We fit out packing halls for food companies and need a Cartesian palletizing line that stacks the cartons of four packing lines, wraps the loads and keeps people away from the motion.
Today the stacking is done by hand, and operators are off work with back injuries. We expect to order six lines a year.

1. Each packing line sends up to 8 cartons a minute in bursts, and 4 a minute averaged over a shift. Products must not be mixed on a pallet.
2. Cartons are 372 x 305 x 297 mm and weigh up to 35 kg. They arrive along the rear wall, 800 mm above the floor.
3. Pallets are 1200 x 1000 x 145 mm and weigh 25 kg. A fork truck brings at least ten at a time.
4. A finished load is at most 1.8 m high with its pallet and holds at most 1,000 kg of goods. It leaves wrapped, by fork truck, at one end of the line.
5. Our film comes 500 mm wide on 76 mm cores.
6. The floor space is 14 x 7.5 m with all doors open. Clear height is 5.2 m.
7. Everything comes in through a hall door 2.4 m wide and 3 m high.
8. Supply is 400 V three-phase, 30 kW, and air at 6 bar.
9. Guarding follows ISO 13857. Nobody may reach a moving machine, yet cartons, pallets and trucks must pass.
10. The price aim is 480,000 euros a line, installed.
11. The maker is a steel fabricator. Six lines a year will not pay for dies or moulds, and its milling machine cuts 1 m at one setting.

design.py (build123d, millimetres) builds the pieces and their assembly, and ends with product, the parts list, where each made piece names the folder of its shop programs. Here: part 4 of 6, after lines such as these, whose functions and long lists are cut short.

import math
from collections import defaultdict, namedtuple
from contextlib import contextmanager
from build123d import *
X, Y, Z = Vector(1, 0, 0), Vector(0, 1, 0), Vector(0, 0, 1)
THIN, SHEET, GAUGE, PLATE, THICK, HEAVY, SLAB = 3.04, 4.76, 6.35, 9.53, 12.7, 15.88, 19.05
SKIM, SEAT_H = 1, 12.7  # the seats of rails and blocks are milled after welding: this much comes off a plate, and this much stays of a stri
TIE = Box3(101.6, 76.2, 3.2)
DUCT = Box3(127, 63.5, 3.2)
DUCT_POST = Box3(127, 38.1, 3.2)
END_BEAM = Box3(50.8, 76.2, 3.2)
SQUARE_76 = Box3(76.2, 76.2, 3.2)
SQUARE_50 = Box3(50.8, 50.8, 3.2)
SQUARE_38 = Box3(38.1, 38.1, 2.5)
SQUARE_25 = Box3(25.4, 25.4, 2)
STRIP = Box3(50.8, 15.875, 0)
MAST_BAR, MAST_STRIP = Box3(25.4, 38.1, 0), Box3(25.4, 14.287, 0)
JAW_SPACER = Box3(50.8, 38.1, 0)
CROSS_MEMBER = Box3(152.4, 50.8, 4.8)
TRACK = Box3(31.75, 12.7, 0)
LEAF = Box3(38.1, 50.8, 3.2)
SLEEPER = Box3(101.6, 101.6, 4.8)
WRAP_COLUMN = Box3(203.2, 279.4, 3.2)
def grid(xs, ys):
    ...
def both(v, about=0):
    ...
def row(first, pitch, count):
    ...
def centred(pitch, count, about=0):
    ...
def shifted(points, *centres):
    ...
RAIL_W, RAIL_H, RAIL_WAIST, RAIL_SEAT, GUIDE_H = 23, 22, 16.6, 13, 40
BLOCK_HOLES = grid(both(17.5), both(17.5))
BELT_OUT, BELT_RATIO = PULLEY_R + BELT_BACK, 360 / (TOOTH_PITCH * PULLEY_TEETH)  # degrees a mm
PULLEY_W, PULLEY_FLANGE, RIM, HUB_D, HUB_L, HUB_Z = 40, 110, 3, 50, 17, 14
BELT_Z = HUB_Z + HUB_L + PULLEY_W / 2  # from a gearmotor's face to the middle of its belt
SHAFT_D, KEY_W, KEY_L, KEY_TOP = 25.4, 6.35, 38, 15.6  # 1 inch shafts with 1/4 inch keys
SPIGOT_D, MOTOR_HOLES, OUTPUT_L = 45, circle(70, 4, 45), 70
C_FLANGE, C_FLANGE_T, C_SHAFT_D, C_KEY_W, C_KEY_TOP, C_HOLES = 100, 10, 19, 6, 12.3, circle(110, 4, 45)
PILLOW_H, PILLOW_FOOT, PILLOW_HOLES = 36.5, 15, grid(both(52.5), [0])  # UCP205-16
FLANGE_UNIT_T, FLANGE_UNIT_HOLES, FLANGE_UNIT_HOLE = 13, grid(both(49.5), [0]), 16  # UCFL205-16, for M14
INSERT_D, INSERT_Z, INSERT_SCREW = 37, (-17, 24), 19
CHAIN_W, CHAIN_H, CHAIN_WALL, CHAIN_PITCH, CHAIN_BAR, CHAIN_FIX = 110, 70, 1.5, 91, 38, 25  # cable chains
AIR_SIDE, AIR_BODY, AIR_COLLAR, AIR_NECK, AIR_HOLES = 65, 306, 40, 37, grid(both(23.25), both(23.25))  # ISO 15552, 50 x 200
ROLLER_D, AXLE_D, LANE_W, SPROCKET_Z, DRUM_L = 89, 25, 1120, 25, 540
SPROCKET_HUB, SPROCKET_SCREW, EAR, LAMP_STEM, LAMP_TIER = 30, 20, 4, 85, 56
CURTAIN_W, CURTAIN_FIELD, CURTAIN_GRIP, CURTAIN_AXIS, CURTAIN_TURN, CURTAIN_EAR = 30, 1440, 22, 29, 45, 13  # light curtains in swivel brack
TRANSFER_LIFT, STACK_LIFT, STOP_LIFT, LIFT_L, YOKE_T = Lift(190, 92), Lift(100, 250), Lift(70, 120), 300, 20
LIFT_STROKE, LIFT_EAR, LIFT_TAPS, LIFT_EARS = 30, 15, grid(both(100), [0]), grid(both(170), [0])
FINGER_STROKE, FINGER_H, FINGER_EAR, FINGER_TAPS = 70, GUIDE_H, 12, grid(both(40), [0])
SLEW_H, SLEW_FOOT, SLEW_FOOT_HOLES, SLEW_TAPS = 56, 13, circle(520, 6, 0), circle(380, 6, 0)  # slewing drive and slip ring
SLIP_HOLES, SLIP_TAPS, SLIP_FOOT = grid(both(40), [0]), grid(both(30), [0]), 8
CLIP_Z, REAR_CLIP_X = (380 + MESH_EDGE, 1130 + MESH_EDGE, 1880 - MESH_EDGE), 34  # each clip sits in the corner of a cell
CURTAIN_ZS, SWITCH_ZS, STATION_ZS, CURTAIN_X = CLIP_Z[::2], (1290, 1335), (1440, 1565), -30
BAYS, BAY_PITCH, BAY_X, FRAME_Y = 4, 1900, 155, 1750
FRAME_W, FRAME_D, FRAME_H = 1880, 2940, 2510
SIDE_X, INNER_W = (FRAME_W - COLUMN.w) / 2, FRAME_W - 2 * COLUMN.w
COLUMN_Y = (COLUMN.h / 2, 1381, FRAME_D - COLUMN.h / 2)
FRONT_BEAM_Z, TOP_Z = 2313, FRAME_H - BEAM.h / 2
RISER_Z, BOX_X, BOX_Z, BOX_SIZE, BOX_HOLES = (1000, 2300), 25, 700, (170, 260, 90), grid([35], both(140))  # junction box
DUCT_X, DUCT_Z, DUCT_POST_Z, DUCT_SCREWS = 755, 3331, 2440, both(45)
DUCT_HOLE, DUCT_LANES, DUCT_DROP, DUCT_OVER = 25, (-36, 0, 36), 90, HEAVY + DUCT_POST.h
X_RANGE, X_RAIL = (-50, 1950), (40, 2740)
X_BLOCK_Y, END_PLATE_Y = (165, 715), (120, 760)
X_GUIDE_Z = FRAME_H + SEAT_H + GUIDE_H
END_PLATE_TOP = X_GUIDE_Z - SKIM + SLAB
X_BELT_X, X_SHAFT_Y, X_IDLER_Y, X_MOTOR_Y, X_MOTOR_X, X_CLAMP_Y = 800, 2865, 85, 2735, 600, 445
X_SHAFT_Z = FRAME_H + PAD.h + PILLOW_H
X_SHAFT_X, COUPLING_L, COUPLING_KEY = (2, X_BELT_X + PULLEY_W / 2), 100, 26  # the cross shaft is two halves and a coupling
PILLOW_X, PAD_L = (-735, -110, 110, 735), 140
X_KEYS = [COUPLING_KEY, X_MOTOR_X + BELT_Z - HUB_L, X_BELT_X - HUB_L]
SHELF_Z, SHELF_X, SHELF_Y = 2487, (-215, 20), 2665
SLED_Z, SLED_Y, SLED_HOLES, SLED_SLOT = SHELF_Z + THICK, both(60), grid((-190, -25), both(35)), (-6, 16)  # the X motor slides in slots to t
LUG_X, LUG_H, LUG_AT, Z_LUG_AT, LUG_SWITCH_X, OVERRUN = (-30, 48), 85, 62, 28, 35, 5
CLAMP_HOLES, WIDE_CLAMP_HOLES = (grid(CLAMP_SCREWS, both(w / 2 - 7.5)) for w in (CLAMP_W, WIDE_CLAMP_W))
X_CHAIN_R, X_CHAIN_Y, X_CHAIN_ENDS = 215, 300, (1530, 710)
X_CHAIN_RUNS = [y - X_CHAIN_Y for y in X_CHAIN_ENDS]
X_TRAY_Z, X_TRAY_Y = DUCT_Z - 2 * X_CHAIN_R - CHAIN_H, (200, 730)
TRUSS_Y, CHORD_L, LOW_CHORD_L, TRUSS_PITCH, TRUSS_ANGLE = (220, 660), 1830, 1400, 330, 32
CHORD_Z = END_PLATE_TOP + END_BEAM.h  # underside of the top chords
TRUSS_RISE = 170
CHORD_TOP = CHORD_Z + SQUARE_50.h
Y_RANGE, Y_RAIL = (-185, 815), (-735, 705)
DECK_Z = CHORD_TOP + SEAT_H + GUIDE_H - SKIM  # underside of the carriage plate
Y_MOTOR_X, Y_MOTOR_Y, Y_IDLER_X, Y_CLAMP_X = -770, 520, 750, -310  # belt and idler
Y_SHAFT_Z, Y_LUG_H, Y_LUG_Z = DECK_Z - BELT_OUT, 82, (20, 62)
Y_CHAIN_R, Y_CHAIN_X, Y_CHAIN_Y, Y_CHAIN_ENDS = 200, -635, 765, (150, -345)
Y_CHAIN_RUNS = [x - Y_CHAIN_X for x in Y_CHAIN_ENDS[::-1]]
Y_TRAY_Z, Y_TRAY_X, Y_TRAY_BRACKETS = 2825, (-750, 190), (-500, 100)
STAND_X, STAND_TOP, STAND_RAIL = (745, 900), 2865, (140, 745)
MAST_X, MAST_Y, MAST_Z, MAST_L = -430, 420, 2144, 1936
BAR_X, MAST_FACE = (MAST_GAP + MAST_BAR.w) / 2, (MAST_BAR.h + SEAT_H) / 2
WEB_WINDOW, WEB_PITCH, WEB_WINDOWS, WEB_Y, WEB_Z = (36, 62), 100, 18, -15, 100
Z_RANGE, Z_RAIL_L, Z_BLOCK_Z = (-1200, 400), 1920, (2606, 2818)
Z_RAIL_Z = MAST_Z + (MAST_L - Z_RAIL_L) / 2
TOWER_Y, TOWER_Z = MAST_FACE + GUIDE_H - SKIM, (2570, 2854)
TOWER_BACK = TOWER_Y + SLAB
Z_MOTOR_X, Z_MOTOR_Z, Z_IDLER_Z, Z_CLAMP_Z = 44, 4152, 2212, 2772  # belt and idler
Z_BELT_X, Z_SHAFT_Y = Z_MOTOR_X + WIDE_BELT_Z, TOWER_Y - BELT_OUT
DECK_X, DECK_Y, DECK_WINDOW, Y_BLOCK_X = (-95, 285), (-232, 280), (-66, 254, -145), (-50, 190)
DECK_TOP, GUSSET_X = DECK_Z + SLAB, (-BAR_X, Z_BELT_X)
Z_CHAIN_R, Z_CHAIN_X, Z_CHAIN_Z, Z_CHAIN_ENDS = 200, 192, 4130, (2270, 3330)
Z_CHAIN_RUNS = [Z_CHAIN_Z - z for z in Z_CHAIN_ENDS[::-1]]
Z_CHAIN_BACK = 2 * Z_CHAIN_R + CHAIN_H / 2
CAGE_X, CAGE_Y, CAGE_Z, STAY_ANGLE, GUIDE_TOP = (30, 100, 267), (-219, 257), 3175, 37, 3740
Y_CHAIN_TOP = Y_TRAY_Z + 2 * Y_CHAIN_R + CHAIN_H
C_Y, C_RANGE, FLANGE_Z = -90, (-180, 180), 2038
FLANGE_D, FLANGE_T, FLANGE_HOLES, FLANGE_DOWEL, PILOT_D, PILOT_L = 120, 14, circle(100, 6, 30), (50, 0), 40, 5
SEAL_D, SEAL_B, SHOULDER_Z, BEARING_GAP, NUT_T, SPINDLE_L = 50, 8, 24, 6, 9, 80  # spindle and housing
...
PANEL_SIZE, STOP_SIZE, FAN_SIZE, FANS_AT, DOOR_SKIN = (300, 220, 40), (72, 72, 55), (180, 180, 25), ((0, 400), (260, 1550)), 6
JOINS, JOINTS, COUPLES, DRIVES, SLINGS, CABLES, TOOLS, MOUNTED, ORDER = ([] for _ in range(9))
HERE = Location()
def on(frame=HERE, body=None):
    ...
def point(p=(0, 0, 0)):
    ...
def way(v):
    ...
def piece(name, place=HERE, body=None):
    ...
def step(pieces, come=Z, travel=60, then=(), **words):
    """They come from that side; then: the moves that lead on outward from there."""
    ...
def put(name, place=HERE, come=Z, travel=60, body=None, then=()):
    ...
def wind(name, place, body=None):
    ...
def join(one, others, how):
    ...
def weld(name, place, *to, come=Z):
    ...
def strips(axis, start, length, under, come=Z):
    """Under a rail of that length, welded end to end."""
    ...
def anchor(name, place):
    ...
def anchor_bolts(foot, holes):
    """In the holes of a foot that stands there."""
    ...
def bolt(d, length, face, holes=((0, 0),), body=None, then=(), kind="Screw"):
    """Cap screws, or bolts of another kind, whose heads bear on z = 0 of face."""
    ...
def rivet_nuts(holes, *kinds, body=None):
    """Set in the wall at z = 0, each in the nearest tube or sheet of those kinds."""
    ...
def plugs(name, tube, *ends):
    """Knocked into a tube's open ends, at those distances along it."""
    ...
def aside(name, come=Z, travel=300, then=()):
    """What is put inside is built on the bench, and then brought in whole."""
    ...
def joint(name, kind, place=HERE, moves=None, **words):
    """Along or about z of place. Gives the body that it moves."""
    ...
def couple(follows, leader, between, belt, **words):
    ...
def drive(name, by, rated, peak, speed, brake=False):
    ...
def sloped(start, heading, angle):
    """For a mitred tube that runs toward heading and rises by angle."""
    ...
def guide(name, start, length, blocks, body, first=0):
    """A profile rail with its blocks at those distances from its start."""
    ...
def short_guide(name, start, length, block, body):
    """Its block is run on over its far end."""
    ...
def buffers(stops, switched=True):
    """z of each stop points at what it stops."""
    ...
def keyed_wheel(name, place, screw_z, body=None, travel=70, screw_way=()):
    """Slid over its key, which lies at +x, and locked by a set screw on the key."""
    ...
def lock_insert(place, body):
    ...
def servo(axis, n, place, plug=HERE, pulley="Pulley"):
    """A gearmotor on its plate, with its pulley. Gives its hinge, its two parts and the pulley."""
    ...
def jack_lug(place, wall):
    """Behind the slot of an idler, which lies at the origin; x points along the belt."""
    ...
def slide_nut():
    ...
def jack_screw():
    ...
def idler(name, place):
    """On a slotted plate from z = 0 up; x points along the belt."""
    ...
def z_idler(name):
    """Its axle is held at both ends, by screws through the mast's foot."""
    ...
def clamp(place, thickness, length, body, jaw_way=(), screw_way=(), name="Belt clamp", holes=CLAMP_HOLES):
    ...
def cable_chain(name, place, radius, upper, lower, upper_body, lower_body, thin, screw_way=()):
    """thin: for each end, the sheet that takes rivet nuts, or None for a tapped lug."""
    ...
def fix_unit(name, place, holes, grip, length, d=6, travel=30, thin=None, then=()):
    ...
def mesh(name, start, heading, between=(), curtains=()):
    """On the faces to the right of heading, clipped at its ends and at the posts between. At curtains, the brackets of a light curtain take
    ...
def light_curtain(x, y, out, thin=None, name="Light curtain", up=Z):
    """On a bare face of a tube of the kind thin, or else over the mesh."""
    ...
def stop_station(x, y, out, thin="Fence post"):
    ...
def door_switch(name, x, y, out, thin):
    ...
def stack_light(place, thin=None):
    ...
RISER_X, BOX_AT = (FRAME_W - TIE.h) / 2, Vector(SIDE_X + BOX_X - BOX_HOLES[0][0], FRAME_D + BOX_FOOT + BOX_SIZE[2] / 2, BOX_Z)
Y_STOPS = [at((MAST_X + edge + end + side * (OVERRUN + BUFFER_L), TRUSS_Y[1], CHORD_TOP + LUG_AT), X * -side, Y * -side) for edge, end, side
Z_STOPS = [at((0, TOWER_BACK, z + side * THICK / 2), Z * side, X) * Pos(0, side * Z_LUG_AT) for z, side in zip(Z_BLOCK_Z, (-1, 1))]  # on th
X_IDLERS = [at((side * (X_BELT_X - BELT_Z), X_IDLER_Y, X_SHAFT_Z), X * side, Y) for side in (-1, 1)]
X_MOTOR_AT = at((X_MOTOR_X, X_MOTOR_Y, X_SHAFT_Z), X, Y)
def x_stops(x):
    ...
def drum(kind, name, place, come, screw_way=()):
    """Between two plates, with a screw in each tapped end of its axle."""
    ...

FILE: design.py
def bridge_weldment():
    low = CHORD_Z - TRUSS_RISE
    ends = []
    for side in (-1, 1):
        foot = put("End plate", Pos(side * SIDE_X, middle(END_PLATE_Y), X_GUIDE_Z - SKIM))
        ends.append(weld("End beam", at((side * SIDE_X, TRUSS_Y[0] - SQUARE_50.w / 2, CHORD_Z - END_BEAM.h / 2), Z, Y), foot))
        weld("Clamp seat", at((side * X_BELT_X, X_CLAMP_Y, X_SHAFT_Z + BELT_OUT), Z, Y * -side), ends[-1], come=X * -side)
    chords = []
    for y in TRUSS_Y:
        chord = weld("Top chord", Pos(-CHORD_L / 2, y, CHORD_Z + SQUARE_50.h / 2), *ends)
        webs = [weld("Truss post", at((x, y, low), Y, Z), chord, come=-Z) for x in both((LOW_CHORD_L - SQUARE_38.w) / 2)]
        for x, heading in zip(row(-1.5 * TRUSS_PITCH, TRUSS_PITCH, 4), (-X, X, -X, X)):
            start = Vector(x, y, low) - heading * TRUSS_RISE / 2 / math.tan(math.radians(TRUSS_ANGLE))
            webs.append(weld("Truss diagonal", sloped(start, heading, TRUSS_ANGLE), chord, come=-Z))
        weld("Low chord", Pos(-LOW_CHORD_L / 2, y, low - SQUARE_38.h / 2), *webs, come=-Z)
        strips("Y", Pos(Y_RAIL[0], y, CHORD_TOP + STRIP.h / 2), span(Y_RAIL), chord)
        chords.append(chord)
    for place in Y_STOPS:
        weld("Buffer lug", place * Pos(0, -LUG_AT, -THICK), chords[1])
    stands = [weld("Tray stand", at((STAND_X[0], y + GAUGE / 2, CHORD_TOP), -Y, X), under, come=X) for y, under in zip(TRUSS_Y, chords)]
    weld("X tray", at((DUCT_X, 0, X_TRAY_Z), Z, Y), *stands)
    weld("Stand rail", at((STAND_X[1] - SQUARE_25.w / 2, STAND_RAIL[0], STAND_TOP + SQUARE_25.h / 2), Z, Y), *stands)
    brackets = [weld("Tray bracket", at((x, TRUSS_Y[1] + SQUARE_50.w / 2, CHORD_Z), X, Y), chord, come=Y) for x in Y_TRAY_BRACKETS]
    weld("Y tray", Pos(0, Y_CHAIN_Y, Y_TRAY_Z), *brackets)
    for x, beam in zip(both(SIDE_X), ends):
        weld("Y drive lug", at((x, Y_MOTOR_Y, CHORD_Z), -Y, X), beam)


def cross_shaft(n):
    """Gives its hinge and its pulleys: left, driven, right."""
    centre = Vector(0, X_SHAFT_Y, X_SHAFT_Z)
    name, pulleys = joint(f"X shaft {n}", "hinge", at(centre, X)), []

    def pillow(x, come, travel):
        insert = at(centre + X * x, -come, Z)
        step([piece("Pillow block", at((x, X_SHAFT_Y, X_SHAFT_Z - PILLOW_H), Z, Y)), piece("Pillow insert", insert, name)], come, travel)
        lock_insert(insert, name)

    def key(x):
        put("Key", Pos(centre + (x, 0, KEY_TOP - KEY_W)), travel=10, body=name)

    def pulley(x, out):
        key(x * out.X)
        pulleys.append(keyed_wheel("Pulley", at(centre + out * (x - PULLEY_W / 2), out, Z), HUB_L / 2, name, 60 + X_SHAFT_X[1] - x))

    with aside(name, travel=100):
        put("Coupling", at(centre, X, Z), body=name)
        for out, inner, outer in ((-X, *PILLOW_X[1::-1]), (X, *PILLOW_X[2:])):
            with aside(f"{name}{'ab'[out.X > 0]}", out, COUPLING_L):
                put("Cross shaft", at(centre + out * middle(X_SHAFT_X), Z, out), body=name)
                pillow(inner, -out, 160)
                key(X_KEYS[0] * out.X)
                if out.X > 0:
                    pulley(X_KEYS[1], out)
                pillow(outer, out, 110)
                pulley(X_KEYS[2], out)
        step([piece("Set screw", Pos(centre + (x, 0, KEY_TOP + 10)), name) for x in both(COUPLING_KEY)], Z, 14)
    return name, pulleys


def x_axis(n):
    bridge = joint(f"X{n}", "slide", at((0, middle(X_BLOCK_Y), X_GUIDE_Z), Y), f"bridge {n}", range=X_RANGE)
    for x in both(SIDE_X):
        guide("X rail", at((x, X_RAIL[0], FRAME_H + SEAT_H), Z, Y), span(X_RAIL), [y - X_RAIL[0] for y in X_BLOCK_Y], bridge)
        buffers(x_stops(x), x > 0)
    idlers = [idler(f"X idler {n}{end}", place) for end, place in zip("ab", X_IDLERS)]
    with on(body=bridge):
        with aside(bridge):
            bridge_weldment()
        bolt(6, 25, Pos(0, 0, END_PLATE_TOP), shifted(BLOCK_HOLES, *grid(both(SIDE_X), X_BLOCK_Y)), then=[Z * 25])
    with aside(f"X drive {n}"):
        sled = put("X motor sled", Pos(X_MOTOR_X, X_MOTOR_Y, SHELF_Z))
        face = weld("X motor plate", X_MOTOR_AT, sled)
        weld("X motor gusset", at((X_MOTOR_X, X_MOTOR_Y + SLED_Y[0] + GAUGE, SLED_Z), -Y, X), sled, face)
        rotor, motor, pinion = servo("X", n, X_MOTOR_AT)
    shaft, pulleys = cross_shaft(n)
    couple(rotor, shaft, [pinion, pulleys[1]], wind("X motor belt", X_MOTOR_AT * Pos(0, 0, BELT_Z)))  # hung over the shaft before its bearings are bolted down
    bolt(10, 35, at((0, X_SHAFT_Y, X_SHAFT_Z - PILLOW_H + PILLOW_FOOT), Z, Y), shifted(PILLOW_HOLES, *grid([0], PILLOW_X)))
    bolt(10, 20, at((X_MOTOR_X, X_MOTOR_Y, SHELF_Z - PLATE), -Z), SLED_HOLES, then=[Z * 50])
    for side, pulley, (hinge, wheel) in zip((-1, 1), pulleys[::2], idlers):
        belt = wind("X belt", at((side * X_BELT_X, X_IDLER_Y, X_SHAFT_Z), X, Y))
        jaw = clamp(at((side * X_BELT_X, X_CLAMP_Y, X_SHAFT_Z + BELT_OUT), Z, Y), THICK, 25, bridge, screw_way=[Z * 10, Y * -300 * side])
        couple(shaft, f"X{n}", [pulley, jaw], belt, ratio=-BELT_RATIO)
        couple(hinge, shaft, [wheel, pulley], belt)
    drive(f"X{n}", motor, 880, 2600, 1500, True)
    return bridge


def carriage_weldment():
    deck = put("Carriage plate", Pos(0, 0, DECK_Z))
    tower = weld("Guide plate", at((0, TOWER_Y, DECK_Z), Y, -X), deck, come=-Y)
    weld("Carriage rib", at((DECK_WINDOW[0] - THICK, 0, DECK_TOP), X, Y), deck, tower)
    for x in GUSSET_X:
        weld("Carriage gusset", at((x - GAUGE / 2, TOWER_BACK, DECK_TOP), X, Y), deck, tower)
    left, *right = (weld("Cage post", at((x, y, DECK_TOP), Y, Z), deck) for x, y in [(CAGE_X[0], CAGE_Y[0]), *grid(CAGE_X[2:], CAGE_Y)])
    half = SQUARE_25.w / 2
    arm = weld("Cage arm", at((CAGE_X[2], CAGE_Y[0] - half, CAGE_Z + half), Z, Y), *right)
    weld("Cage bar", Pos(CAGE_X[0] - half, CAGE_Y[0], CAGE_Z + half), left, arm)
    stay = weld("Cage stay", sloped((CAGE_X[2], Z_CHAIN_BACK - STAY_RUN, CAGE_Z + SQUARE_25.h), Y, STAY_ANGLE), arm)
    weld("Chain guide", at((Z_CHAIN_X, Z_CHAIN_BACK + SHEET, CAGE_Z), -Y, X), arm, stay, come=Y)
    post = weld("Chain post", at((CAGE_X[1], CAGE_Y[1], DECK_TOP), Y, Z), deck)
    weld("Y chain lug", Pos(Y_CHAIN_ENDS[1] - CHAIN_FIX - MAST_X, Y_CHAIN_Y - MAST_Y, Y_CHAIN_TOP), post)
    for z in Z_BLOCK_Z:
        weld("Z buffer lug", Pos(0, TOWER_BACK, z - THICK / 2), tower, come=Y)


def mast_weldment():
    foot = put("Mast foot", Pos(0, 0, MAST_Z - SLAB))
    bars = [weld("Mast bar", at((x, -SEAT_H / 2, MAST_Z), Y, Z), foot) for x in both(BAR_X)]
    for x, bar in zip(both(BAR_X), bars):
        strips("Z", at((x, MAST_FACE - SEAT_H + MAST_STRIP.h / 2, Z_RAIL_Z), Y, Z), Z_RAIL_L, bar, Y)
    weld("Mast web", at((0, WEB_Y, MAST_Z + WEB_Z), -Y, X), *bars, come=-Y)
    weld("Z motor plate", at((Z_MOTOR_X, Z_SHAFT_Y, Z_MOTOR_Z), X, Y), weld("Mast cap", Pos(0, 0, MAST_Z + MAST_L), *bars))
    weld("Z chain lug", at((Z_CHAIN_X, -CHAIN_H / 2, MAST_Z), -Y, X), foot)


def c_axis(n):
    head = joint(f"C{n}", "hinge", moves=f"head {n}", range=C_RANGE)
    with aside(f"spindle {n}", -Z):
        def bearing(z, out):
            return step([piece("Bearing cup", at((0, 0, z), out)), piece("Bearing cone", at((0, 0, z), out), head)], Z, 60)
    
        spindle, seal = put("Spindle", body=head), put("Shaft seal", Pos(0, 0, SHOULDER_Z - SEAL_B), travel=70)
        cup, cone = bearing(CUP_Z[0], -Z)
        join(cone, [spindle], "press")
        housing = join(put("Spindle housing", travel=70), [cup, seal], "press")  # warmed, so that it drops over the cup
        join(bearing(CUP_Z[1], Z)[0], [housing], "press")
        put("Lock nut", Pos(0, 0, NUT_Z), travel=22, body=head)
    with on(at((0, 0, MAST_Z - FLANGE_Z), -Z, Y)):
        case, _, shaft = step([piece("C gearbox"), piece("C motor"), piece("C output shaft", Rot(0, 0, 90), head)], -Z)
        bolt(8, 45, at((0, 0, -C_FLANGE_T), -Z), C_HOLES, then=[Z * 230])
    drive(f"C{n}", [case, shaft], 55, 150, 180, True)
    return head


def jaw(place):
    with on(place):
        blade = put("Jaw", come=-Z)
        join(put("Jaw pad", at((0, GAUGE + JAW_PAD, 0), -Y, X), Y, 10), [blade], "glue")


def gripper(n):
    """z = 0 is the underside of its plate."""
    rod_z = -GUIDE_H - ROD_DROP
    slider = joint(f"jaw {n}", "slide", at((JAW_X, 0, -GUIDE_H), X), range=(-JAW_STROKE, 0))
    with aside(f"gripper {n}", -Z, 100):
        TOOLS.append({"on": put("Head plate"), "at": point((0, 0, THICK)), "payload_kg": PAYLOAD})
        for y in both(JAW_RAIL_Y):
            short_guide("Jaw rail", at((JAW_RAIL[0], y, 0), -Z), span(JAW_RAIL), JAW_X + JAW_BLOCK - JAW_RAIL[0], slider)
        with aside(f"cylinder {n}", -Z):
            with on(at((AIR_X, 0, rod_z), X)):
                cylinder = step([piece("Jaw cylinder"), piece("Jaw rod", body=slider)])
            for x, out in ((AIR_X, X), (AIR_X - AIR_BODY, -X)):
                put("Cylinder hanger", at((x, 0, 0), Z, Z.cross(out)), out, 260)
                bolt(8, 16, at(Vector(x, 0, rod_z) + out * SHEET, out), AIR_HOLES)
        for x, out in ((AIR_X, X), (AIR_X - AIR_BODY, -X)):
            bolt(6, 16, at((x, 0, -SHEET), -Z, -Z.cross(out)), HANGER_HOLES)
        with on(body=slider):
            with aside(f"sliding jaw {n}", X, 40):
                jaw(at((JAW_X, 0, -GUIDE_H), Z, -Y))
            bolt(6, 12, at((JAW_X, 0, -GUIDE_H - GAUGE), -Z, Y), JAW_HOLES)
            put("Rod nut", at((JAW_X + GAUGE, 0, rod_z), X), X, 30)
        put("Jaw spacer", at((FIXED_JAW_X - JAW_BLOCK, -SPACER_L / 2, -JAW_SPACER.h / 2), Z, Y), -Z)
        jaw(at((FIXED_JAW_X, 0, -JAW_SPACER.h), Z, Y))
        bolt(6, 55, at((0, 0, -JAW_SPACER.h - GAUGE), -Z), FIXED_JAW_HOLES)
        fix_unit("Valve", Pos(*VALVE_AT, THICK), VALVE_HOLES, VALVE_SIZE[2], 40)
    bolt(8, 25, at((0, 0, 0), -Z), FLANGE_HOLES, then=[Z * 23, Y * 600])
    drive(f"jaw {n}", cylinder, 1178, 1178, 300)


def gantry(n):
    bridge = x_axis(n)
    with on(body=bridge):
        carriage = joint(f"Y{n}", "slide", at((MAST_X, middle(TRUSS_Y), DECK_Z), X), f"carriage {n}", range=Y_RANGE, after={f"C{n}": 90})  # the head passes the left side frame only when turned
        for y in TRUSS_Y:
            guide("Y rail", Pos(Y_RAIL[0], y, CHORD_TOP + SEAT_H), span(Y_RAIL), [MAST_X + x - Y_RAIL[0] for x in Y_BLOCK_X], carriage, first=1)
        buffers(Y_STOPS)
        with aside(f"Y drive {n}"):
            put("Y motor plate", at((Y_MOTOR_X, Y_MOTOR_Y + THICK, Y_SHAFT_Z), -Y, X))
            y_rotor, y_motor, y_pulley = servo("Y", n, at((Y_MOTOR_X, Y_MOTOR_Y, Y_SHAFT_Z), Y, -X))
        with aside(f"Y return {n}", Y, 6, [Z * 10, X * -300, Z * 400]):
            place = at((Y_IDLER_X, Y_MOTOR_Y, Y_SHAFT_Z), Y, -X)
            jack_lug(place, put("Y idler plate", at((Y_IDLER_X, Y_MOTOR_Y + THICK, Y_SHAFT_Z), -Y, X)))
            y_hinge, y_wheel = idler(f"Y idler {n}", place)
        for x, out in zip(both(SIDE_X), (Y * 200, X * -150)):
            bolt(10, 25, at((x, Y_MOTOR_Y + THICK, CHORD_Z), Y, -X), grid([0], Y_LUG_Z), then=[Z * 20, out])
    with on(Pos(MAST_X, MAST_Y), carriage):
        mast = joint(f"Z{n}", "slide", Pos(0, TOWER_Y, middle(Z_BLOCK_Z)), f"mast {n}", range=Z_RANGE)
        with aside(f"lift {n}", travel=800):
            with on(body=mast):
                mast_weldment()
                for x in both(BAR_X):
                    guide("Z rail", at((x, MAST_FACE, Z_RAIL_Z), Y, Z), Z_RAIL_L, [z - Z_RAIL_Z for z in Z_BLOCK_Z], carriage)
            with aside(carriage, Y, 80, [Z * 1700]):
                carriage_weldment()
            bolt(6, 25, at((0, TOWER_BACK, DECK_Z), Y, -X), shifted(BLOCK_HOLES, *TOWER_BLOCKS))
            buffers(Z_STOPS)
            with on(body=mast):
                z_rotor, z_motor, z_pulley = servo("Z", n, at((Z_MOTOR_X, Z_SHAFT_Y, Z_MOTOR_Z), X, -Z), pulley="Wide pulley")
                z_hinge, z_wheel = z_idler(f"Z idler {n}")
                z_belt = wind("Z belt", at((Z_BELT_X, Z_SHAFT_Y, Z_MOTOR_Z), X, -Z))
                with on(Pos(0, C_Y, FLANGE_Z)):
                    head = c_axis(n)
            z_jaw = clamp(at((Z_BELT_X, TOWER_Y, Z_CLAMP_Z), Y, Z), SLAB, 30, carriage, [X * -250, Y * 300], name="Wide belt clamp", holes=WIDE_CLAMP_HOLES)
        for side in (-1, 1):
            bolt(6, 25, Pos(0, 0, DECK_TOP), shifted(BLOCK_HOLES, *(p for p in DECK_BLOCKS if p[1] * side > 0)), then=[Z * 100, Y * 250 * side])
        with on(Pos(0, C_Y, HEAD_Z), head):
            dowel = put("Dowel", Pos(*FLANGE_DOWEL, THICK - 10), -Z, 12)
            join(dowel, [f"Spindle-{n}"], "press")
            gripper(n)
        cable_chain("Z cable chain", at((Z_CHAIN_X, Z_CHAIN_R, Z_CHAIN_Z), X, -Z), Z_CHAIN_R, *Z_CHAIN_RUNS, carriage, mast, ("Chain guide", None))
    y_belt = wind("Y belt", at((Y_MOTOR_X, Y_MOTOR_Y + BELT_Z, Y_SHAFT_Z), -Y, X), bridge)
    y_jaw = clamp(Pos(Y_CLAMP_X, Y_MOTOR_Y + BELT_Z, DECK_Z), SLAB, 30, carriage, [X * 350, Y * -100, Z * 300])
    couple(y_rotor, f"Y{n}", [y_pulley, y_jaw], y_belt, ratio=BELT_RATIO)
    couple(y_hinge, y_rotor, [y_wheel, y_pulley], y_belt)
    couple(z_rotor, f"Z{n}", [z_pulley, z_jaw], z_belt)
    couple(z_hinge, z_rotor, [z_wheel, z_pulley], z_belt)
    drive(f"Y{n}", y_motor, 650, 1950, 1000, True)
    drive(f"Z{n}", z_motor, 2090, 4500, 1200, True)
    with aside(f"cable beam {n}"):
        posts = [put("Cable post", at((DUCT_X, y, DUCT_POST_Z), inward, Z)) for y, inward in ((-HEAVY - DUCT_POST.h / 2, Y), (FRAME_D + HEAVY + DUCT_POST.h / 2, -Y))]
        weld("Cable beam", at((DUCT_X, -DUCT_OVER, DUCT_Z + DUCT.h / 2), Z, Y), *posts)
        step([piece("Grommet", Pos(DUCT_X + x, X_CHAIN_ENDS[0] + DUCT_DROP, DUCT_Z)) for x in DUCT_LANES], -Z, 10)
        step([piece("Grommet", at((DUCT_X + x, FRAME_D + HEAVY + DUCT_POST.h / 2, DUCT_Z + DUCT.wall), -Z)) for x in DUCT_LANES], Z, 10, [Y * 60])
    for y, out in ((-HEAVY - DUCT_POST.wall, -Y), (FRAME_D + HEAVY + DUCT_POST.wall, Y)):
        bolt(10, 16, at((DUCT_X, y, TOP_Z), out), grid(DUCT_SCREWS, [0]))
    cable_chain("X cable chain", at((DUCT_X, X_CHAIN_Y, DUCT_Z - CHAIN_H / 2 - X_CHAIN_R), X, Y), X_CHAIN_R, *X_CHAIN_RUNS, "floor", bridge, ("Cable beam", "X tray"), [Z * 2, X * 250])
    cable_chain("Y cable chain", at((Y_CHAIN_X, Y_CHAIN_Y, Y_TRAY_Z + CHAIN_H / 2 + Y_CHAIN_R), -Y, X), Y_CHAIN_R, *Y_CHAIN_RUNS, carriage, bridge, (None, "Y tray"))


# ================================================================ conveyors
def sensor_lugs(zone, side):
    for x in zone.sensors:
        weld("Sensor lug", Pos(x, -LANE_W / 2, EYE_Z - GAUGE), side, come=Y)


def lane_bed(kind, zone, name):
    with aside(f"{name} bed"):
        stands = [anchor("Lane stand", at((x, 0, 0), Z, Y)) for x in zone.stands]
        side = weld(f"{kind} drive side", Pos(0, -LANE_W / 2), *stands, come=-Y)
        weld(f"{kind} idle side", Pos(0, LANE_W / 2), *stands, come=Y)
        sensor_lugs(zone, side)
        outer = -LANE_W / 2 - SHEET
        for rail, start, xs in zone.guides:
            posts = [weld("Guide post", at((x, outer - SQUARE_38.h / 2, GUIDE_POST_Z), Y, Z), side, come=-Y) for x in xs]
            plugs("Plug 50", weld(rail, Pos(start, outer + SQUARE_50.w / 2, GUIDE_Z + SQUARE_50.h / 2), *posts), 0, GUIDE_L[rail])
            for post in posts:
                plugs("Plug 38", post, GUIDE_POST_L)
    for x in zone.stands:
        anchor_bolts(at((x, 0, 0), Z, Y), STAND_HOLES)


def motor_turn(zone):
    """On the wrapper's deck the terminal box is on top, clear of the base."""
    return Rot(0, 0, 180 * (zone is DECK_ZONE))


def lane_rollers(kind, zone, name):
    """They are swung in under the chain cover. Gives them by their places along the zone."""
    if zone.sensors:
        step([piece("Lane sensor", Pos(x, EYE_Y - LANE_W / 2, EYE_Z)) for x in zone.sensors], Z, 35)
    with on(at((0, -LANE_W / 2, ROLLER_Z), Y)):
        if snubs(zone):
            step([piece("Snub roller", Pos(*p)) for p in snubs(zone)], Z, 30)
            bolt(10, 20, at((0, 0, -SHEET), -Z), [(x, -y) for x, y in snubs(zone)])
        first, *others = zone.rollers
        tail = joint(f"{name} tail", "hinge", Pos(first, 0, LANE_W / 2))
        shell, axle, *rollers = step([piece("Tail roller", Pos(first), tail), piece("Tail roller axle", Pos(first)), *(piece("Roller", Pos(x)) for x in others)],
                                     Z - Y * 0.2, 80, turn={"at": point((0, -AXLE_D / 2, 0)), "axis": way(X), "angle": 7})
        bolt(12, 25, at((0, 0, -SHEET), -Z), grid(zone.rollers, [0]))
        bolt(12, 25, Pos(0, 0, LANE_W + SHEET), grid(zone.rollers, [0]))
        with on(Pos(zone.motor, motor_drop(zone), -SHEET)):
            joint(name, "hinge")
            drive(name, step([piece("Lane gearmotor", motor_turn(zone)), piece("Lane output shaft", Rot(0, 0, -90), name)], -Z, OUTPUT_L + 5), 90, 135, 260)
            bolt(8, 20, Pos(0, 0, SHEET), MOTOR_HOLES, then=[Z * 70, Y * -150])
            pinion = keyed_wheel("Motor sprocket", at((0, 0, SHEET + SPROCKET_Z), Z, -Y), SPROCKET_SCREW, name, screw_way=[Z * 25])
        couple(tail, name, [shell, pinion], wind(f"{kind} chain", Pos(0, 0, SPROCKET_Z)))
    return dict(zip(others, rollers))


def transfer(n):
    """x from the middle of its bay."""
    lift = joint(f"transfer lift {n}", "slide", Pos(0, CROSS_Y[0], CROSS_Z), range=(0, LIFT_STROKE))
    lifts = [step([piece("Lift cylinder", Pos(0, y)), piece("Lift yoke", Pos(0, y, CROSS_Z), lift)]) for y in LIFT_Y]
    MOUNTED.extend(case for case, _ in lifts)
    drive(lift, lifts[0], 24000, 24000, 60)
    axis, inner = Vector(0, STRAND_Y[1], STRAND_Z), CROSS_L / 2
    with on(body=lift):
        shaft, wheels = joint(f"transfer {n}", "hinge", at(axis, X)), []
        with aside(lift):
            members = [put("Cross member", Pos(-inner, y, CROSS_Z + CROSS_MEMBER.h / 2)) for y in CROSS_Y]
            for side in (-1, 1):
                wall = weld("Strand plate", at((side * (inner + THICK / 2) - THICK / 2, STRAND_Y[0], STRAND_Z), X, Y), *members, come=X * side)
                jack_lug(at((side * inner, STRAND_Y[0], STRAND_Z), X * side, Y), wall)
                weld("Chain track", at((side * (inner + THICK + TRACK.w / 2), middle(STRAND_Y) - side * TRACK_L / 2, TRACK_TOP - TRACK.h / 2), Z, Y * side), wall, come=X * side)
            step([piece("Pallet sensor", Pos(*p, CROSS_Z + CROSS_MEMBER.h)) for p in shifted([SENSOR_AT], *grid([0], CROSS_Y))], Z, SENSOR_TAIL + 5)
            for side in (-1, 1):
                with on(at((side * inner, STRAND_Y[0], STRAND_Z), X * -side, Y)):
                    step([piece("Snub roller", at((x, -side * y, -THICK), -Z)) for x, y in RETURN_ROLLERS], -Z, 30)
                    bolt(10, 25, HERE, [(x, -side * y) for x, y in RETURN_ROLLERS])
                with on(at((side * STRAND_X, STRAND_Y[0] + TRACK_END, TRACK_TOP), Z, Y)):
                    put("Wear strip")
                    bolt(6, 20, at((0, 0, -TRACK.h), -Z), grid(WEAR_SCREWS, [0]), kind="Flange bolt")
            with on(at(axis - X * inner, -X, Y)):
                motor = step([piece("Transfer gearmotor"), piece("Hollow output", Rot(0, 0, -90), shaft)], -Z, 20)
                bolt(8, 25, Pos(0, 0, THICK), MOTOR_HOLES)
            bearing, insert = at(axis + X * inner, -X, Y), Pos(0, 0, -INSERT_Z[0])
            with on(bearing):
                step([piece("Flange bearing"), piece("Flange insert", insert, shaft)], Z, 20)
                bolt(14, 25, Pos(0, 0, FLANGE_UNIT_T), FLANGE_UNIT_HOLES)
            keys = [Pos(axis + (x, 0, KEY_TOP - KEY_W)) for x in STRAND_KEYS]
            with aside(shaft, -X, STRAND_SHAFT_L):
                put("Transfer shaft", Pos(axis), body=shaft)
                put("Key", keys[1], travel=10, body=shaft)
            lock_insert(bearing * insert, shaft)
            step([piece("Key", keys[k], shaft) for k in (0, 2)], Z, 10)
            for side in (-1, 1):
                with on(at((side * inner, STRAND_Y[0], STRAND_Z), X * side, Y)):
                    hub = Pos(0, 0, THICK + STRAND_GAP)
                    hinge = joint(f"transfer idler {n}{'ab'[side > 0]}", "hinge", hub)
                    free = step([piece("Idler sprocket", hub, hinge), piece("Idler sprocket bush", hub)], Z, 20)[0]
                    slide_nut()
                    bolt(12, 65, hub * Pos(0, 0, STRAND_GAP))
                    jack_screw()
                wheels.append((hinge, [free, keyed_wheel("Strand sprocket", at(axis + X * side * STRAND_X, X * side, Z), SPROCKET_SCREW, shaft)]))
        bolt(10, 20, Pos(0, 0, CROSS_Z + CROSS_MEMBER.wall), shifted(LIFT_TAPS, *grid([0], LIFT_Y)))
        for x, (hinge, pair) in zip(both(STRAND_X), wheels):
            couple(hinge, shaft, pair, wind("Strand chain", at((x, STRAND_Y[0], STRAND_Z), X, Y)))
    drive(shaft, motor, 250, 375, 105)


def pallet_stop(n):
    """Between two rollers of the rear lane; x from the middle of its bay."""
    with on(at((STOP_LIFT_X, REAR_LANE_Y, 0), Z, -Y)):
        yoke = Pos(0, 0, STOP_LIFT.h + YOKE_T)
        stop = joint(f"pallet stop {n}", "slide", yoke, range=(0, STOP_STROKE))
        cylinder = step([piece("Stop cylinder"), piece("Stop yoke", yoke, stop)])
        MOUNTED.append(cylinder[0])
        drive(stop, cylinder, 1178, 1178, 200)
        with on(yoke, stop):
            fix_unit("Stop blade", HERE, LIFT_TAPS, GAUGE, 20, 10)


# ================================================================ magazine and wrapper
def magazine():
    with aside("magazine", travel=700):
        posts = {}
        for x, y in grid(both(MAG_POST_X), both(MAG_POST_Y)):
            posts[x, y] = weld("Magazine post", at((x, y, GAUGE), Y, Z), anchor("Magazine foot", at((x, y, 0), Z, Y * math.copysign(1, y))))
        z, arch = MAG_H - TIE.w / 2, []
        weld("Magazine beam", at((-MAG_POST_X, -MAG_INNER / 2, z), X, Y), *(posts[-MAG_POST_X, y] for y in both(MAG_POST_Y)))  # the mouth, at +x, is open to the top
        for side in (-1, 1):
            pair = [posts[x, side * MAG_POST_Y] for x in both(MAG_POST_X)]
            shelf = weld("Magazine shelf", Pos(-MAG_INNER / 2, side * MAG_LIFT_Y, MAG_HANG_Z + HEAVY + CROSS_MEMBER.h / 2), *pair)
            weld("Lift pad", Pos(0, side * MAG_LIFT_Y, MAG_HANG_Z), shelf, come=-Z)
            beam = weld("Magazine beam", at((-MAG_INNER / 2, side * MAG_POST_Y, z), -Y, X), *pair)
            arch.append(weld("Arch post", at((ARCH_X, side * MAG_POST_Y, MAG_H), Y, Z), beam))
            for height in STACK_GUIDE_Z:
                weld("Stack guide", at((0, 0, height - side * SHEET / 2), Z * side), *pair, come=Y * side)
            panel = weld("Magazine panel", at((0, side * MAG_D / 2, MAG_PANEL_Z), Y * side, X * -side), *pair, beam, come=Y * side)
            if side < 0:
                plugs("Plug 50", weld("Magazine stile", at((INNER_POSTS[1] - MAG_X, MAG_STILE_Y - REAR_LANE_Y, MAG_PANEL_Z), -X, Z), panel, come=-Y), MAG_H - MAG_PANEL_Z)
        weld("Guard strip", at((0, MAG_D / 2 + THIN, 0), -Y, X), posts[-MAG_POST_X, MAG_POST_Y], come=Y)
        plugs("Plug 38", weld("Arch bar", at((ARCH_X, -MAG_D / 2, ARCH_Z + SQUARE_38.h / 2), Z, Y), *arch), 0, MAG_D)
        for post in posts.values():
            plugs("Plug 76", post, MAG_H - GAUGE)
    for x, y in posts:
        anchor_bolts(at((x, y, 0), Z, Y * math.copysign(1, y)), MAG_FOOT_HOLES)
    stack_light(Pos(LAMP_X, -MAG_POST_Y, MAG_H), "Magazine beam")
    for name, side in (("front", -1), ("rear", 1)):
        with on(at((0, side * MAG_LIFT_Y, MAG_HANG_Z), -Z, X * side)):
            lift = joint(f"{name} stack lift", "slide", range=(-LIFT_STROKE, PALLET_H))  # up, it frees the lowest pallet; down, it sets the stack on the rollers
            with aside(lift, Y, 400):
                drive(lift, step([piece("Stack cylinder"), piece("Stack yoke", Pos(0, 0, STACK_YOKE), lift)]), 2500, 2500, 60)
                with on(Pos(0, 0, STACK_YOKE), lift):
                    fork = joint(f"{name} fork", "slide", at((0, 0, THICK + FINGER_H), Y), range=(0, FINGER_STROKE))
                    put("Fork carrier")
                    with on(Pos(0, 0, THICK)):
                        for x in FORK_RAIL_X:
                            short_guide("Fork rail", at((x, FORK_RAIL[0], 0), Z, Y), span(FORK_RAIL), FORK_BLOCK_Y - FORK_RAIL[0], fork)
                        drive(fork, step([piece("Fork slide"), piece("Fork table", body=fork)]), 590, 590, 300)
                        bolt(10, 35, Pos(0, 0, FINGER_EAR), LIFT_TAPS)
                        with on(Pos(0, 0, FINGER_H), fork):
                            fix_unit("Magazine fork", HERE, FINGER_TAPS, PLATE, 20, 8)
                            bolt(6, 16, Pos(0, 0, PLATE), FORK_HOLES)
            bolt(12, 30, Pos(0, 0, LIFT_EAR), LIFT_EARS, then=[Y * 400])

def rotary_actuator(name, kind, travel, wall, swing=HERE, **words):
    """Gives the body that it swings."""
    arm = joint(name, "hinge", range=travel, **words)
    rivet_nuts(CUTTER_EARS, wall)
    drive(arm, step([piece(f"{kind} actuator"), piece(f"{kind} hub", swing, arm)]), 20, 20, 90)
    bolt(6, 25, Pos(0, 0, 8), CUTTER_EARS)
    return arm


def turntable():
    with on(Pos(0, 0, SEAT_Z + THICK)):
        table = joint("turntable", "hinge", Pos(0, 0, SLEW_H))
        drive(table, step([piece("Slewing drive"), piece("Slewing ring", body=table)]), 450, 680, 60)
        bolt(12, 25, Pos(0, 0, SLEW_FOOT), SLEW_FOOT_HOLES)
        step([piece("Slip ring"), piece("Slip ring rotor", body=table)])
        bolt(6, 20, at((0, 0, -THICK), -Z), SLIP_HOLES)
    with on(body=table):
        start = -DECK_ZONE.length / 2
        with aside("deck"):
            base = put("Table plate", Pos(0, 0, TABLE_Z))
            with on(Pos(start)):
                near = weld("Deck drive side", Pos(0, -LANE_W / 2), base)
                sensor_lugs(DECK_ZONE, near)
            ribs = [weld("Table rib", at((x - GAUGE / 2, 0, 0), X, Y), base, near, come=Y) for x in RIB_X]
            far = weld("Deck idle side", at((start, LANE_W / 2 + SHEET, ROLLER_Z), -Y, X), base, *ribs)
            with on(Pos(0, LANE_W / 2 + SHEET, ANVIL_Z)):
                anvil = weld("Film anvil", Pos(0, 0, -GAUGE), far, come=Y)
                weld("Clamp lug", at((GRIP_X, GRIP_OUT - SHEET, GRIP_Z - ANVIL_Z), Y), anvil, come=Y)
                join(put("Film pad", travel=10), [anvil], "glue")
            for out in (-Y, Y):
                put("Deck grommet", at(Vector(DECK_WAY[0], 0, DECK_WAY[1]) + out * (LANE_W / 2 + SHEET), -out), out, 10)
        bolt(12, 30, Pos(0, 0, TABLE_Z + PLATE), SLEW_TAPS)
        bolt(6, 16, Pos(0, 0, TABLE_Z + PLATE), SLIP_TAPS)
        with on(Pos(start)):
            lane_rollers("Deck", DECK_ZONE, "deck")
        with on(at((GRIP_X, GRIP_Y, GRIP_Z), Y)):
            arm = rotary_actuator("film clamp", "Clamp", GRIP_RANGE, "Clamp lug")
            with on(Pos(0, 0, CUTTER_HUB), arm):
                fix_unit("Film clamp arm", HERE, CUTTER_HOLES, PLATE, 20)


def film_carriage():
    """x and y from the face of its slider."""
    with aside("film carriage", -Y):
        back = put("Film back", at((0, 0, 0), -Y, X))
        with on(Pos(0, -GAUGE)):
            base = weld("Film base", HERE, back, come=-Y)
            posts = [weld("Film post", at((x, SQUARE_38.h / 2 - FILM_D + 1, GAUGE), Y, Z), base) for x in (FILM_X[0] + 20, FILM_X[1] - 20)]
            roof = weld("Film top", Pos(0, 0, GAUGE + DRUM_L), back, *posts)
            with on(at((*FILM_EYE, 2 * GAUGE + DRUM_L), Y, -X)):
                weld("Sensor lug", HERE, roof, come=Y)
                put("Photocell", Pos(0, EYE_Y, GAUGE), travel=10)
            weld("Film hood", at((0, 0, 2 * GAUGE + DRUM_L), Z, -Y), roof, back)
    bolt(10, 20, at((0, -GAUGE, FILM_BACK_H / 2), -Y, X), SLIDER_HOLES)
    with on(Pos(0, -GAUGE, GAUGE)):
        for k, p in enumerate(FILM_DRUMS):
            drive(f"stretch roller {k + 1}", drum("Stretch roller", f"stretch roller {k + 1}", at((*p, DRUM_L), -Z), Y, [Y * -400]), 7, 12, 1100)  # run above base speed
        drum("Tension roller", "tension roller", Pos(*TENSION_ROLLER), -Y, [Y * 400])
        with on(Pos(*FILM_ROLL)):
            spool = joint("film spindle", "hinge", Pos(0, 0, CORE_L / 2))
            holder = step([piece("Film spindle axle"), piece("Film spindle", body=spool)])[1]
            bolt(12, 25, at((0, 0, -GAUGE), -Z), then=[Y * 400])
            join(put("Film roll", Pos(0, 0, CORE_SEAT), travel=FILM_W, body=spool), [holder], "rests")


def wrapper():
    face = WRAP_MAST_Y - WRAP_COLUMN.h / 2
    with aside("wrapper"):
        skids = [anchor("Skid", Pos(0, y)) for y in SKID_Y]
        sleepers = [weld("Sleeper", at((x, SLEEPER_Y[0], HEAVY + SLEEPER.h / 2), Z, Y), *skids) for x in both(SLEEPER_X)]
        weld("Ring seat", Pos(0, 0, SEAT_Z), *sleepers)
        floor = weld("Wrapper floor", at((0, FLOOR_Y[1], SEAT_Z), Z, -Y), *sleepers)
        columns = [weld("Wrapper column", at((x, WRAP_MAST_Y, WRAP_FOOT_Z), Y, Z), floor) for x in both((WRAP_SLOT + WRAP_COLUMN.w) / 2, WRAP_MAST_X)]
        weld("Wrapper web", at((WRAP_MAST_X, face + MODULE_D + GAUGE, WRAP_FOOT_Z + WEB_END), -Y, X), *columns, come=Y)
        weld("Wrapper cap", Pos(WRAP_MAST_X, WRAP_MAST_Y, WRAP_MAST_H), *columns)
        plugs("Plug 76", weld("Cutter post", at((CUTTER_X, CUTTER_Y, WRAP_FOOT_Z), -Y, Z), floor), CUTTER_TOP - WRAP_FOOT_Z)
        for sleeper in sleepers:
            plugs("Plug 100", sleeper, 0, span(SLEEPER_Y))
    door_switch("Door switch", GATE_SWITCH_X, WRAP_MAST_Y + GATE_SWITCH_Y, -X, "Wrapper column")
    turntable()
    with on(at((CUTTER_X - SQUARE_76.w / 2, CUTTER_Y, CUTTER_Z), -X, Z)):
        swing = Rot(0, 0, -90 - CUTTER_ANGLE)
        arm = rotary_actuator("cutter", "Cutter", CUTTER_RANGE, "Cutter post", swing, after={"turntable": CUT_AT})
        with on(swing * Pos(0, 0, CUTTER_HUB), arm):
            with aside(arm, travel=20, then=[X * -CUTTER_L, Y * 400]):
                plugs("Plug 50", put("Cutter arm", Pos(-CUTTER_TAIL, 0, SQUARE_50.h / 2)), 0, CUTTER_L + CUTTER_TAIL)
                fix_unit("Film knife", Pos(0, 0, SQUARE_50.h), KNIFE_HOLES, KNIFE_T, 16, thin="Cutter arm")
            bolt(6, 14, Pos(0, 0, SQUARE_50.wall), CUTTER_HOLES)
    with on(Pos(WRAP_MAST_X, face)):
        slider = Pos(0, 0, FILM_Z + FILM_BACK_H / 2)
        film = joint("film lift", "slide", slider, range=FILM_RANGE)
        drive(film, step([piece("Film axis", Pos(0, 0, WRAP_FOOT_Z)), piece("Film slider", slider, film)], -Y, 110), 1500, 3000, 80, True)
        bolt(8, 20, at((0, MODULE_D + GAUGE, 0), Y, -X), grid([0], MODULE_HOLES), then=[Z * 200])
        with on(Pos(0, -SLIDER_T, FILM_Z), film):
            film_carriage()


# ================================================================ guard, cabinet and floor ducts
FACE = SQUARE_50.w / 2
DOOR_X = [*row(0, BAY_PITCH, BAYS), LAST_DOOR_X]
FRONT_MESH = [("Corner mesh", FENCE_X[0], DOOR_X[0]), *(("Bay mesh", a + DOOR_W, b) for a, b in zip(DOOR_X, DOOR_X[1:BAYS])),
              ("Buffer mesh", DOOR_X[-2] + DOOR_W, LAST_DOOR_X), ("Exit mesh", LAST_DOOR_X + DOOR_W, FENCE_X[1])]
MESH_W = {**{name: b - a for name, a, b in FRONT_MESH}, "Divider mesh": COLUMN_Y[1] - COLUMN_Y[0], "Back mesh": 2 * (SIDE_X - REAR_CLIP_X), "End mesh": FRAME_Y + COLUMN_Y[2],
          "Inner mesh": span(INNER_POSTS), "Gate side mesh": MAG_STILE_Y - EXIT_Y, "Wrapper mesh": FENCE_X[1] - REAR_POST_X, "Exit side mesh": FENCE_REAR_Y - EXIT_Y}


def fence_post(x, y):
    return weld("Fence post", at((x, y, GAUGE), Y, Z), anchor("Post foot", Pos(x, y)))


def free_post(x, y):
    post = plugs("Plug 50", fence_post(x, y), POST_TOP - GAUGE)
    anchor_bolts(Pos(x, y), POST_FOOT_HOLES)
    return post


def leaf(name, kind, width, post, travel=(0, DOOR_SWING), drawn=0):
    """Hung on the post at the origin; it shuts along x and opens toward -y. Its switch locks it until the machine has stopped."""
    with on(Pos(FACE + DOOR_GAP / 2, -FACE - HINGE_R)):
        joint(name, "hinge", at((0, 0, HINGE_Z[1]), -Z), range=travel)
        swing = Rot(0, 0, drawn)
        with on(swing * Pos(DOOR_GAP / 2, FACE + HINGE_R), name), aside(name, -Y, 70):
            stiles = [put("Door stile", at((x, 0, LEAF_Z[0]), Y, Z)) for x in (LEAF.w / 2, width - LEAF.w / 2)]
            for z in (LEAF_Z[0] + LEAF.w / 2, LEAF_Z[1] - LEAF.w / 2):
                weld(f"{kind} rail", at((LEAF.w, 0, z), -Y, X), *stiles, come=-Y)
            weld(f"{kind} mesh", at((width - LEAF.w / 2, FACE, 0), Y, -X), *stiles, come=Y)
            fix_unit("Handle", at((width - LEAF.w / 2, -FACE, HANDLE_Z), -Y, X), HANDLE_HOLES, 10, 25, thin="Door stile")
            door_switch("Door actuator", width - LEAF.w / 2, -FACE, -Y, "Door stile")
            for stile in stiles:
                plugs("Leaf plug", stile, 0, span(LEAF_Z))
        pins, eyes = [piece("Hinge pin half", Pos(0, 0, z)) for z in HINGE_Z], [piece("Hinge eye half", Pos(0, 0, z) * swing, name) for z in HINGE_Z]
        step(pins + eyes, -Y, 20)
        join(post, pins, "weld")
        join(stiles[0], eyes, "weld")


def door(n):
    with aside(f"door frame {n}"):
        posts = [fence_post(x, 0) for x in (0, DOOR_W)]
        weld("Sill", at((FACE, 0, SILL_Z), -Y, X), *posts)
        plugs("Plug 50", weld("Lintel", Pos(-FACE, 0, POST_TOP + FACE), *posts), 0, DOOR_W + SQUARE_50.w)
    for x in (0, DOOR_W):
        anchor_bolts(Pos(x), POST_FOOT_HOLES)
    leaf(f"door {n}", "Door", LEAF_W, posts[0])
    door_switch("Door switch", DOOR_W, -FACE, -Y, "Fence post")
    stop_station(DOOR_W, -FACE, -Y)
    if n <= BAYS:
        with on(Pos(GUARD_TIE_X, 0, POST_TOP + SQUARE_50.h)):
            rivet_nuts([(0, 0)], "Lintel")
            with aside(f"guard tie {n}", -Y, 100):
                plugs("Plug 50", put("Guard tie", at((0, -FACE, FACE), Z, Y)), 0, GUARD_TIE_L)
            bolt(6, 20, Pos(0, 0, SQUARE_50.wall))
            bolt(8, 16, at((0, TIE_BEAM_Y, SQUARE_50.h - SQUARE_50.wall), -Z), then=[Z * 50])


def guard():
    for n, x in enumerate(DOOR_X, 1):
        with on(Pos(x)):
            door(n)
    for p in [(FENCE_X[0], 0), *grid([FENCE_X[1]], (0, EXIT_Y, FENCE_REAR_Y)), (REAR_POST_X, FENCE_REAR_Y), *grid(INNER_POSTS, [EXIT_Y])]:
        free_post(*p)
    gate_post = free_post(INNER_POSTS[1], GATE_Y)
    with on(at((INNER_POSTS[1], GATE_Y, 0), Z, Y)):
        leaf("gate", "Gate", GATE_W, gate_post, GATE_RANGE, GATE_ANGLE - 90)
    for name, left, right in FRONT_MESH:
        mesh(name, (right, FACE, 0), -X, curtains=[right - x for x in (left, right) if x - DOOR_W in DOOR_X or x == FENCE_X[1]])
    mesh("End mesh", (FENCE_X[0] - FACE, FRAME_Y + COLUMN_Y[2], 0), -Y, [COLUMN_Y[2] - y for y in COLUMN_Y[:2]])
    mesh("Inner mesh", (INNER_POSTS[0], EXIT_Y - FACE, 0), X)
    mesh("Gate side mesh", (INNER_POSTS[1] - FACE, MAG_STILE_Y, 0), -Y)  # on to the magazine, which closes the guard beside the last bay
    mesh("Wrapper mesh", (FENCE_X[1], FENCE_REAR_Y + FACE, 0), -X)
    mesh("Exit side mesh", (FENCE_X[1] - FACE, FENCE_REAR_Y, 0), -Y, curtains=[MESH_W["Exit side mesh"]])
    for x in (*(x + DOOR_W for x in DOOR_X[:BAYS]), FENCE_X[1]):
        light_curtain(x, FACE, Y)
    light_curtain(FENCE_X[1], EXIT_Y - FACE, -Y, "Fence post")
    light_curtain(LAST_DOOR_X + DOOR_W, FACE, Y, name="Angled curtain", up=-Z)  # these two look at each other across the pick-up place
    light_curtain(FENCE_X[1] - FACE, EXIT_Y, -X, name="Angled curtain")
    for side in (-1, 1):  # across the magazine's mouth
        light_curtain(MAG_X + MAG_POST_X, REAR_LANE_Y + side * MAG_INNER / 2, Y * -side, "Magazine post")
    stop_station(FENCE_X[1], -FACE, -Y)
    stop_station(INNER_POSTS[1] + FACE, MAG_STILE_Y, X, "Magazine stile")


CABINET_PLACE = at((*CABINET_AT, 0), X, Y)


def cabinet():
    """x along its width, y up, z toward its door."""
    box = put("Cabinet", come=Y)
    MOUNTED.append(box)
    for name, modules in MODULES.items():
        for m in modules:
            fix_unit(name, Pos(m.y, m.z, CABINET_BACK), module_holes(m.size), EAR, 10, travel=CABINET[0])
    for name, m in (*AIR_UNITS.items(), *grid(["Braking resistor"], RESISTORS)):
        fix_unit(name, at((m.y, m.z, 0), -Z), module_holes(m.size), EAR, 10)
    hinges = [at((-CABINET[1] / 2 - HINGE_R, y, CABINET[0] - DOOR_T), Y, Z) for y in CABINET_HINGES]
    leaf_body = joint("cabinet door", "hinge", hinges[1] * Rot(180, 0, 0), range=(0, CABINET_SWING))
    with on(body=leaf_body):
        panel = put("Cabinet door", Pos(0, 0, CABINET[0] - DOOR_T), travel=30)
    pins, eyes = [piece("Cabinet hinge pin", place) for place in hinges], [piece("Cabinet hinge eye", place, leaf_body) for place in hinges]
    step(pins + eyes, -X, 20)
    join(box, pins, "weld")
    join(panel, eyes, "weld")
    with on(Pos(0, 0, CABINET[0]), leaf_body):
        fix_unit("Touch panel", Pos(0, PANEL_Z), module_holes(PANEL_SIZE), EAR, 10)
        for name, p in zip(("Filter fan", "Outlet filter"), FANS_AT):
            fix_unit(name, Pos(*p), module_holes(FAN_SIZE), EAR, 10)
        for name, x in zip(("Emergency stop", "Main switch"), STOP_X):
            fix_unit(name, Pos(x, STOP_Z), module_holes(STOP_SIZE), EAR, 10)
    stack_light(at((CABINET_LAMP[0], CABINET[2], CABINET_LAMP[1]), Y))


def floor_ducts():
    for x in row(BACK_RUN[0], BAY_PITCH, BAYS - 1):
        anchor("Back duct", Pos(x, BACK_RUN[1]))
    anchor("Tread plate", Pos(TREAD_X[0], BACK_RUN[1]))
    anchor("Floor duct", at((TRUNK_X, TRUNK_Y, 0), Z, Y))
    for x in row(WRAP_RUN[0], SHORT_DUCT_L, 2):
        anchor("Floor duct", Pos(x, WRAP_RUN[1]))


# ================================================================ cables and air tubes
LIE, POWER, SIGNAL, AIR, EARTH = 25, "black rubber", "#55585c plastic", "#2a6fdb plastic", "#7fb030 plastic"  # cables lie just above the feet
CURTAIN_BOTTOM = CURTAIN_ZS[0] - CURTAIN_EAR
Lead = namedtuple("Lead", "d lane finish gland")
Y_LEAD, VALVE_LEAD, Z_LEAD, C_LEAD, AIR_LEAD = Lead(12, -41, POWER, 0), Lead(8, -30, SIGNAL, 3), Lead(12, 0, POWER, 1), Lead(10, 29.6, POWER, 2), Lead(8, 43.4, AIR, 5)
SWITCH_LEADS, Z_SWITCH_LEAD = (Lead(5, -8.7, SIGNAL, 4), Lead(5, 8.7, SIGNAL, 7)), Lead(4.5, 37, SIGNAL, 8)
TOP_GLANDS = [(RISER_X + x, BOX_AT.Y + y) for y in centred(22, 4) for x in centred(25, 3)]
LOW_GLANDS = [(BOX_AT.X + x, BOX_AT.Y + y) for y in centred(28, 3) for x in row(2, 24, 4)]
CONDUIT_D, CONDUIT_X, RISER_TOP = 54, BOX_AT.X - 48, RISER_Z[1] + 70
BRIDGE_RUN = 890


def cable(d, finish, *legs):
    """legs: a body and the corners on it. A corner is rounded to four diameters, or to its fourth number."""
    corners = [(body, Vector(point(tuple(p)[:3])), (*p, 4 * d)[3]) for body, points in legs for p in points]
    ways = [b[1] - a[1] for a, b in zip(corners, corners[1:])]
    through = [(*corners[0][:2], ways[0])]
    for (body, corner, r), u, v in zip(corners[1:], ways, ways[1:]):
        reach = min(r * math.tan(math.radians(u.get_angle(v)) / 2), u.length / 2, v.length / 2)
        for p, heading in ((corner - u.normalized() * reach, u), (corner + v.normalized() * reach, v)):
            if (p - through[-1][1]).length > 1:
                through.append((body, p, heading))
    through.append((*corners[-1][:2], ways[-1]))
    CABLES.append({"d": d, "finish": finish, "through": [[body, [round(c, 1) for c in p], [round(c, 3) for c in u.normalized()]] for body, p, u in through]})


def up_the_riser(gland, z=RISER_TOP):
    """From the top of the junction box."""
    return [(*TOP_GLANDS[gland], BOX_Z + BOX_SIZE[1] / 2), (*TOP_GLANDS[gland], z)]


def to_bridge(lead, bridge):
    """Through riser, post, beam and X chain."""
    x, post, hole = DUCT_X + lead.lane, FRAME_D + HEAVY + DUCT_POST.h / 2, X_CHAIN_ENDS[0] + DUCT_DROP
    high, upper, lower, loop = DUCT_Z + 41, DUCT_Z - CHAIN_H / 2, X_TRAY_Z + CHAIN_H / 2, X_CHAIN_Y - X_CHAIN_R
    return [("floor", [*up_the_riser(lead.gland), (x, post, RISER_TOP), (x, post, high), (x, hole, high), (x, hole, upper), (x, X_CHAIN_ENDS[0], upper), (x, loop, upper, X_CHAIN_R)]),
            (bridge, [(x, loop, lower, X_CHAIN_R), (x, X_CHAIN_ENDS[1], lower), (x, BRIDGE_RUN + lead.lane, lower)])]


def to_carriage(lead, n):
    """On through the Y chain."""
    bridge, y = f"bridge {n}", Y_CHAIN_Y + lead.lane
    lower, upper, loop = Y_TRAY_Z + CHAIN_H / 2, Y_CHAIN_TOP - CHAIN_H / 2, Y_CHAIN_X - Y_CHAIN_R
    return [*to_bridge(lead, bridge), (bridge, [(450, BRIDGE_RUN + lead.lane, lower), (280, y, lower), (Y_CHAIN_ENDS[0], y, lower), (loop, y, lower, Y_CHAIN_R)]),
            (f"carriage {n}", [(loop, y, upper, Y_CHAIN_R), (MAST_X + Z_CHAIN_X + lead.lane, y, upper)])]
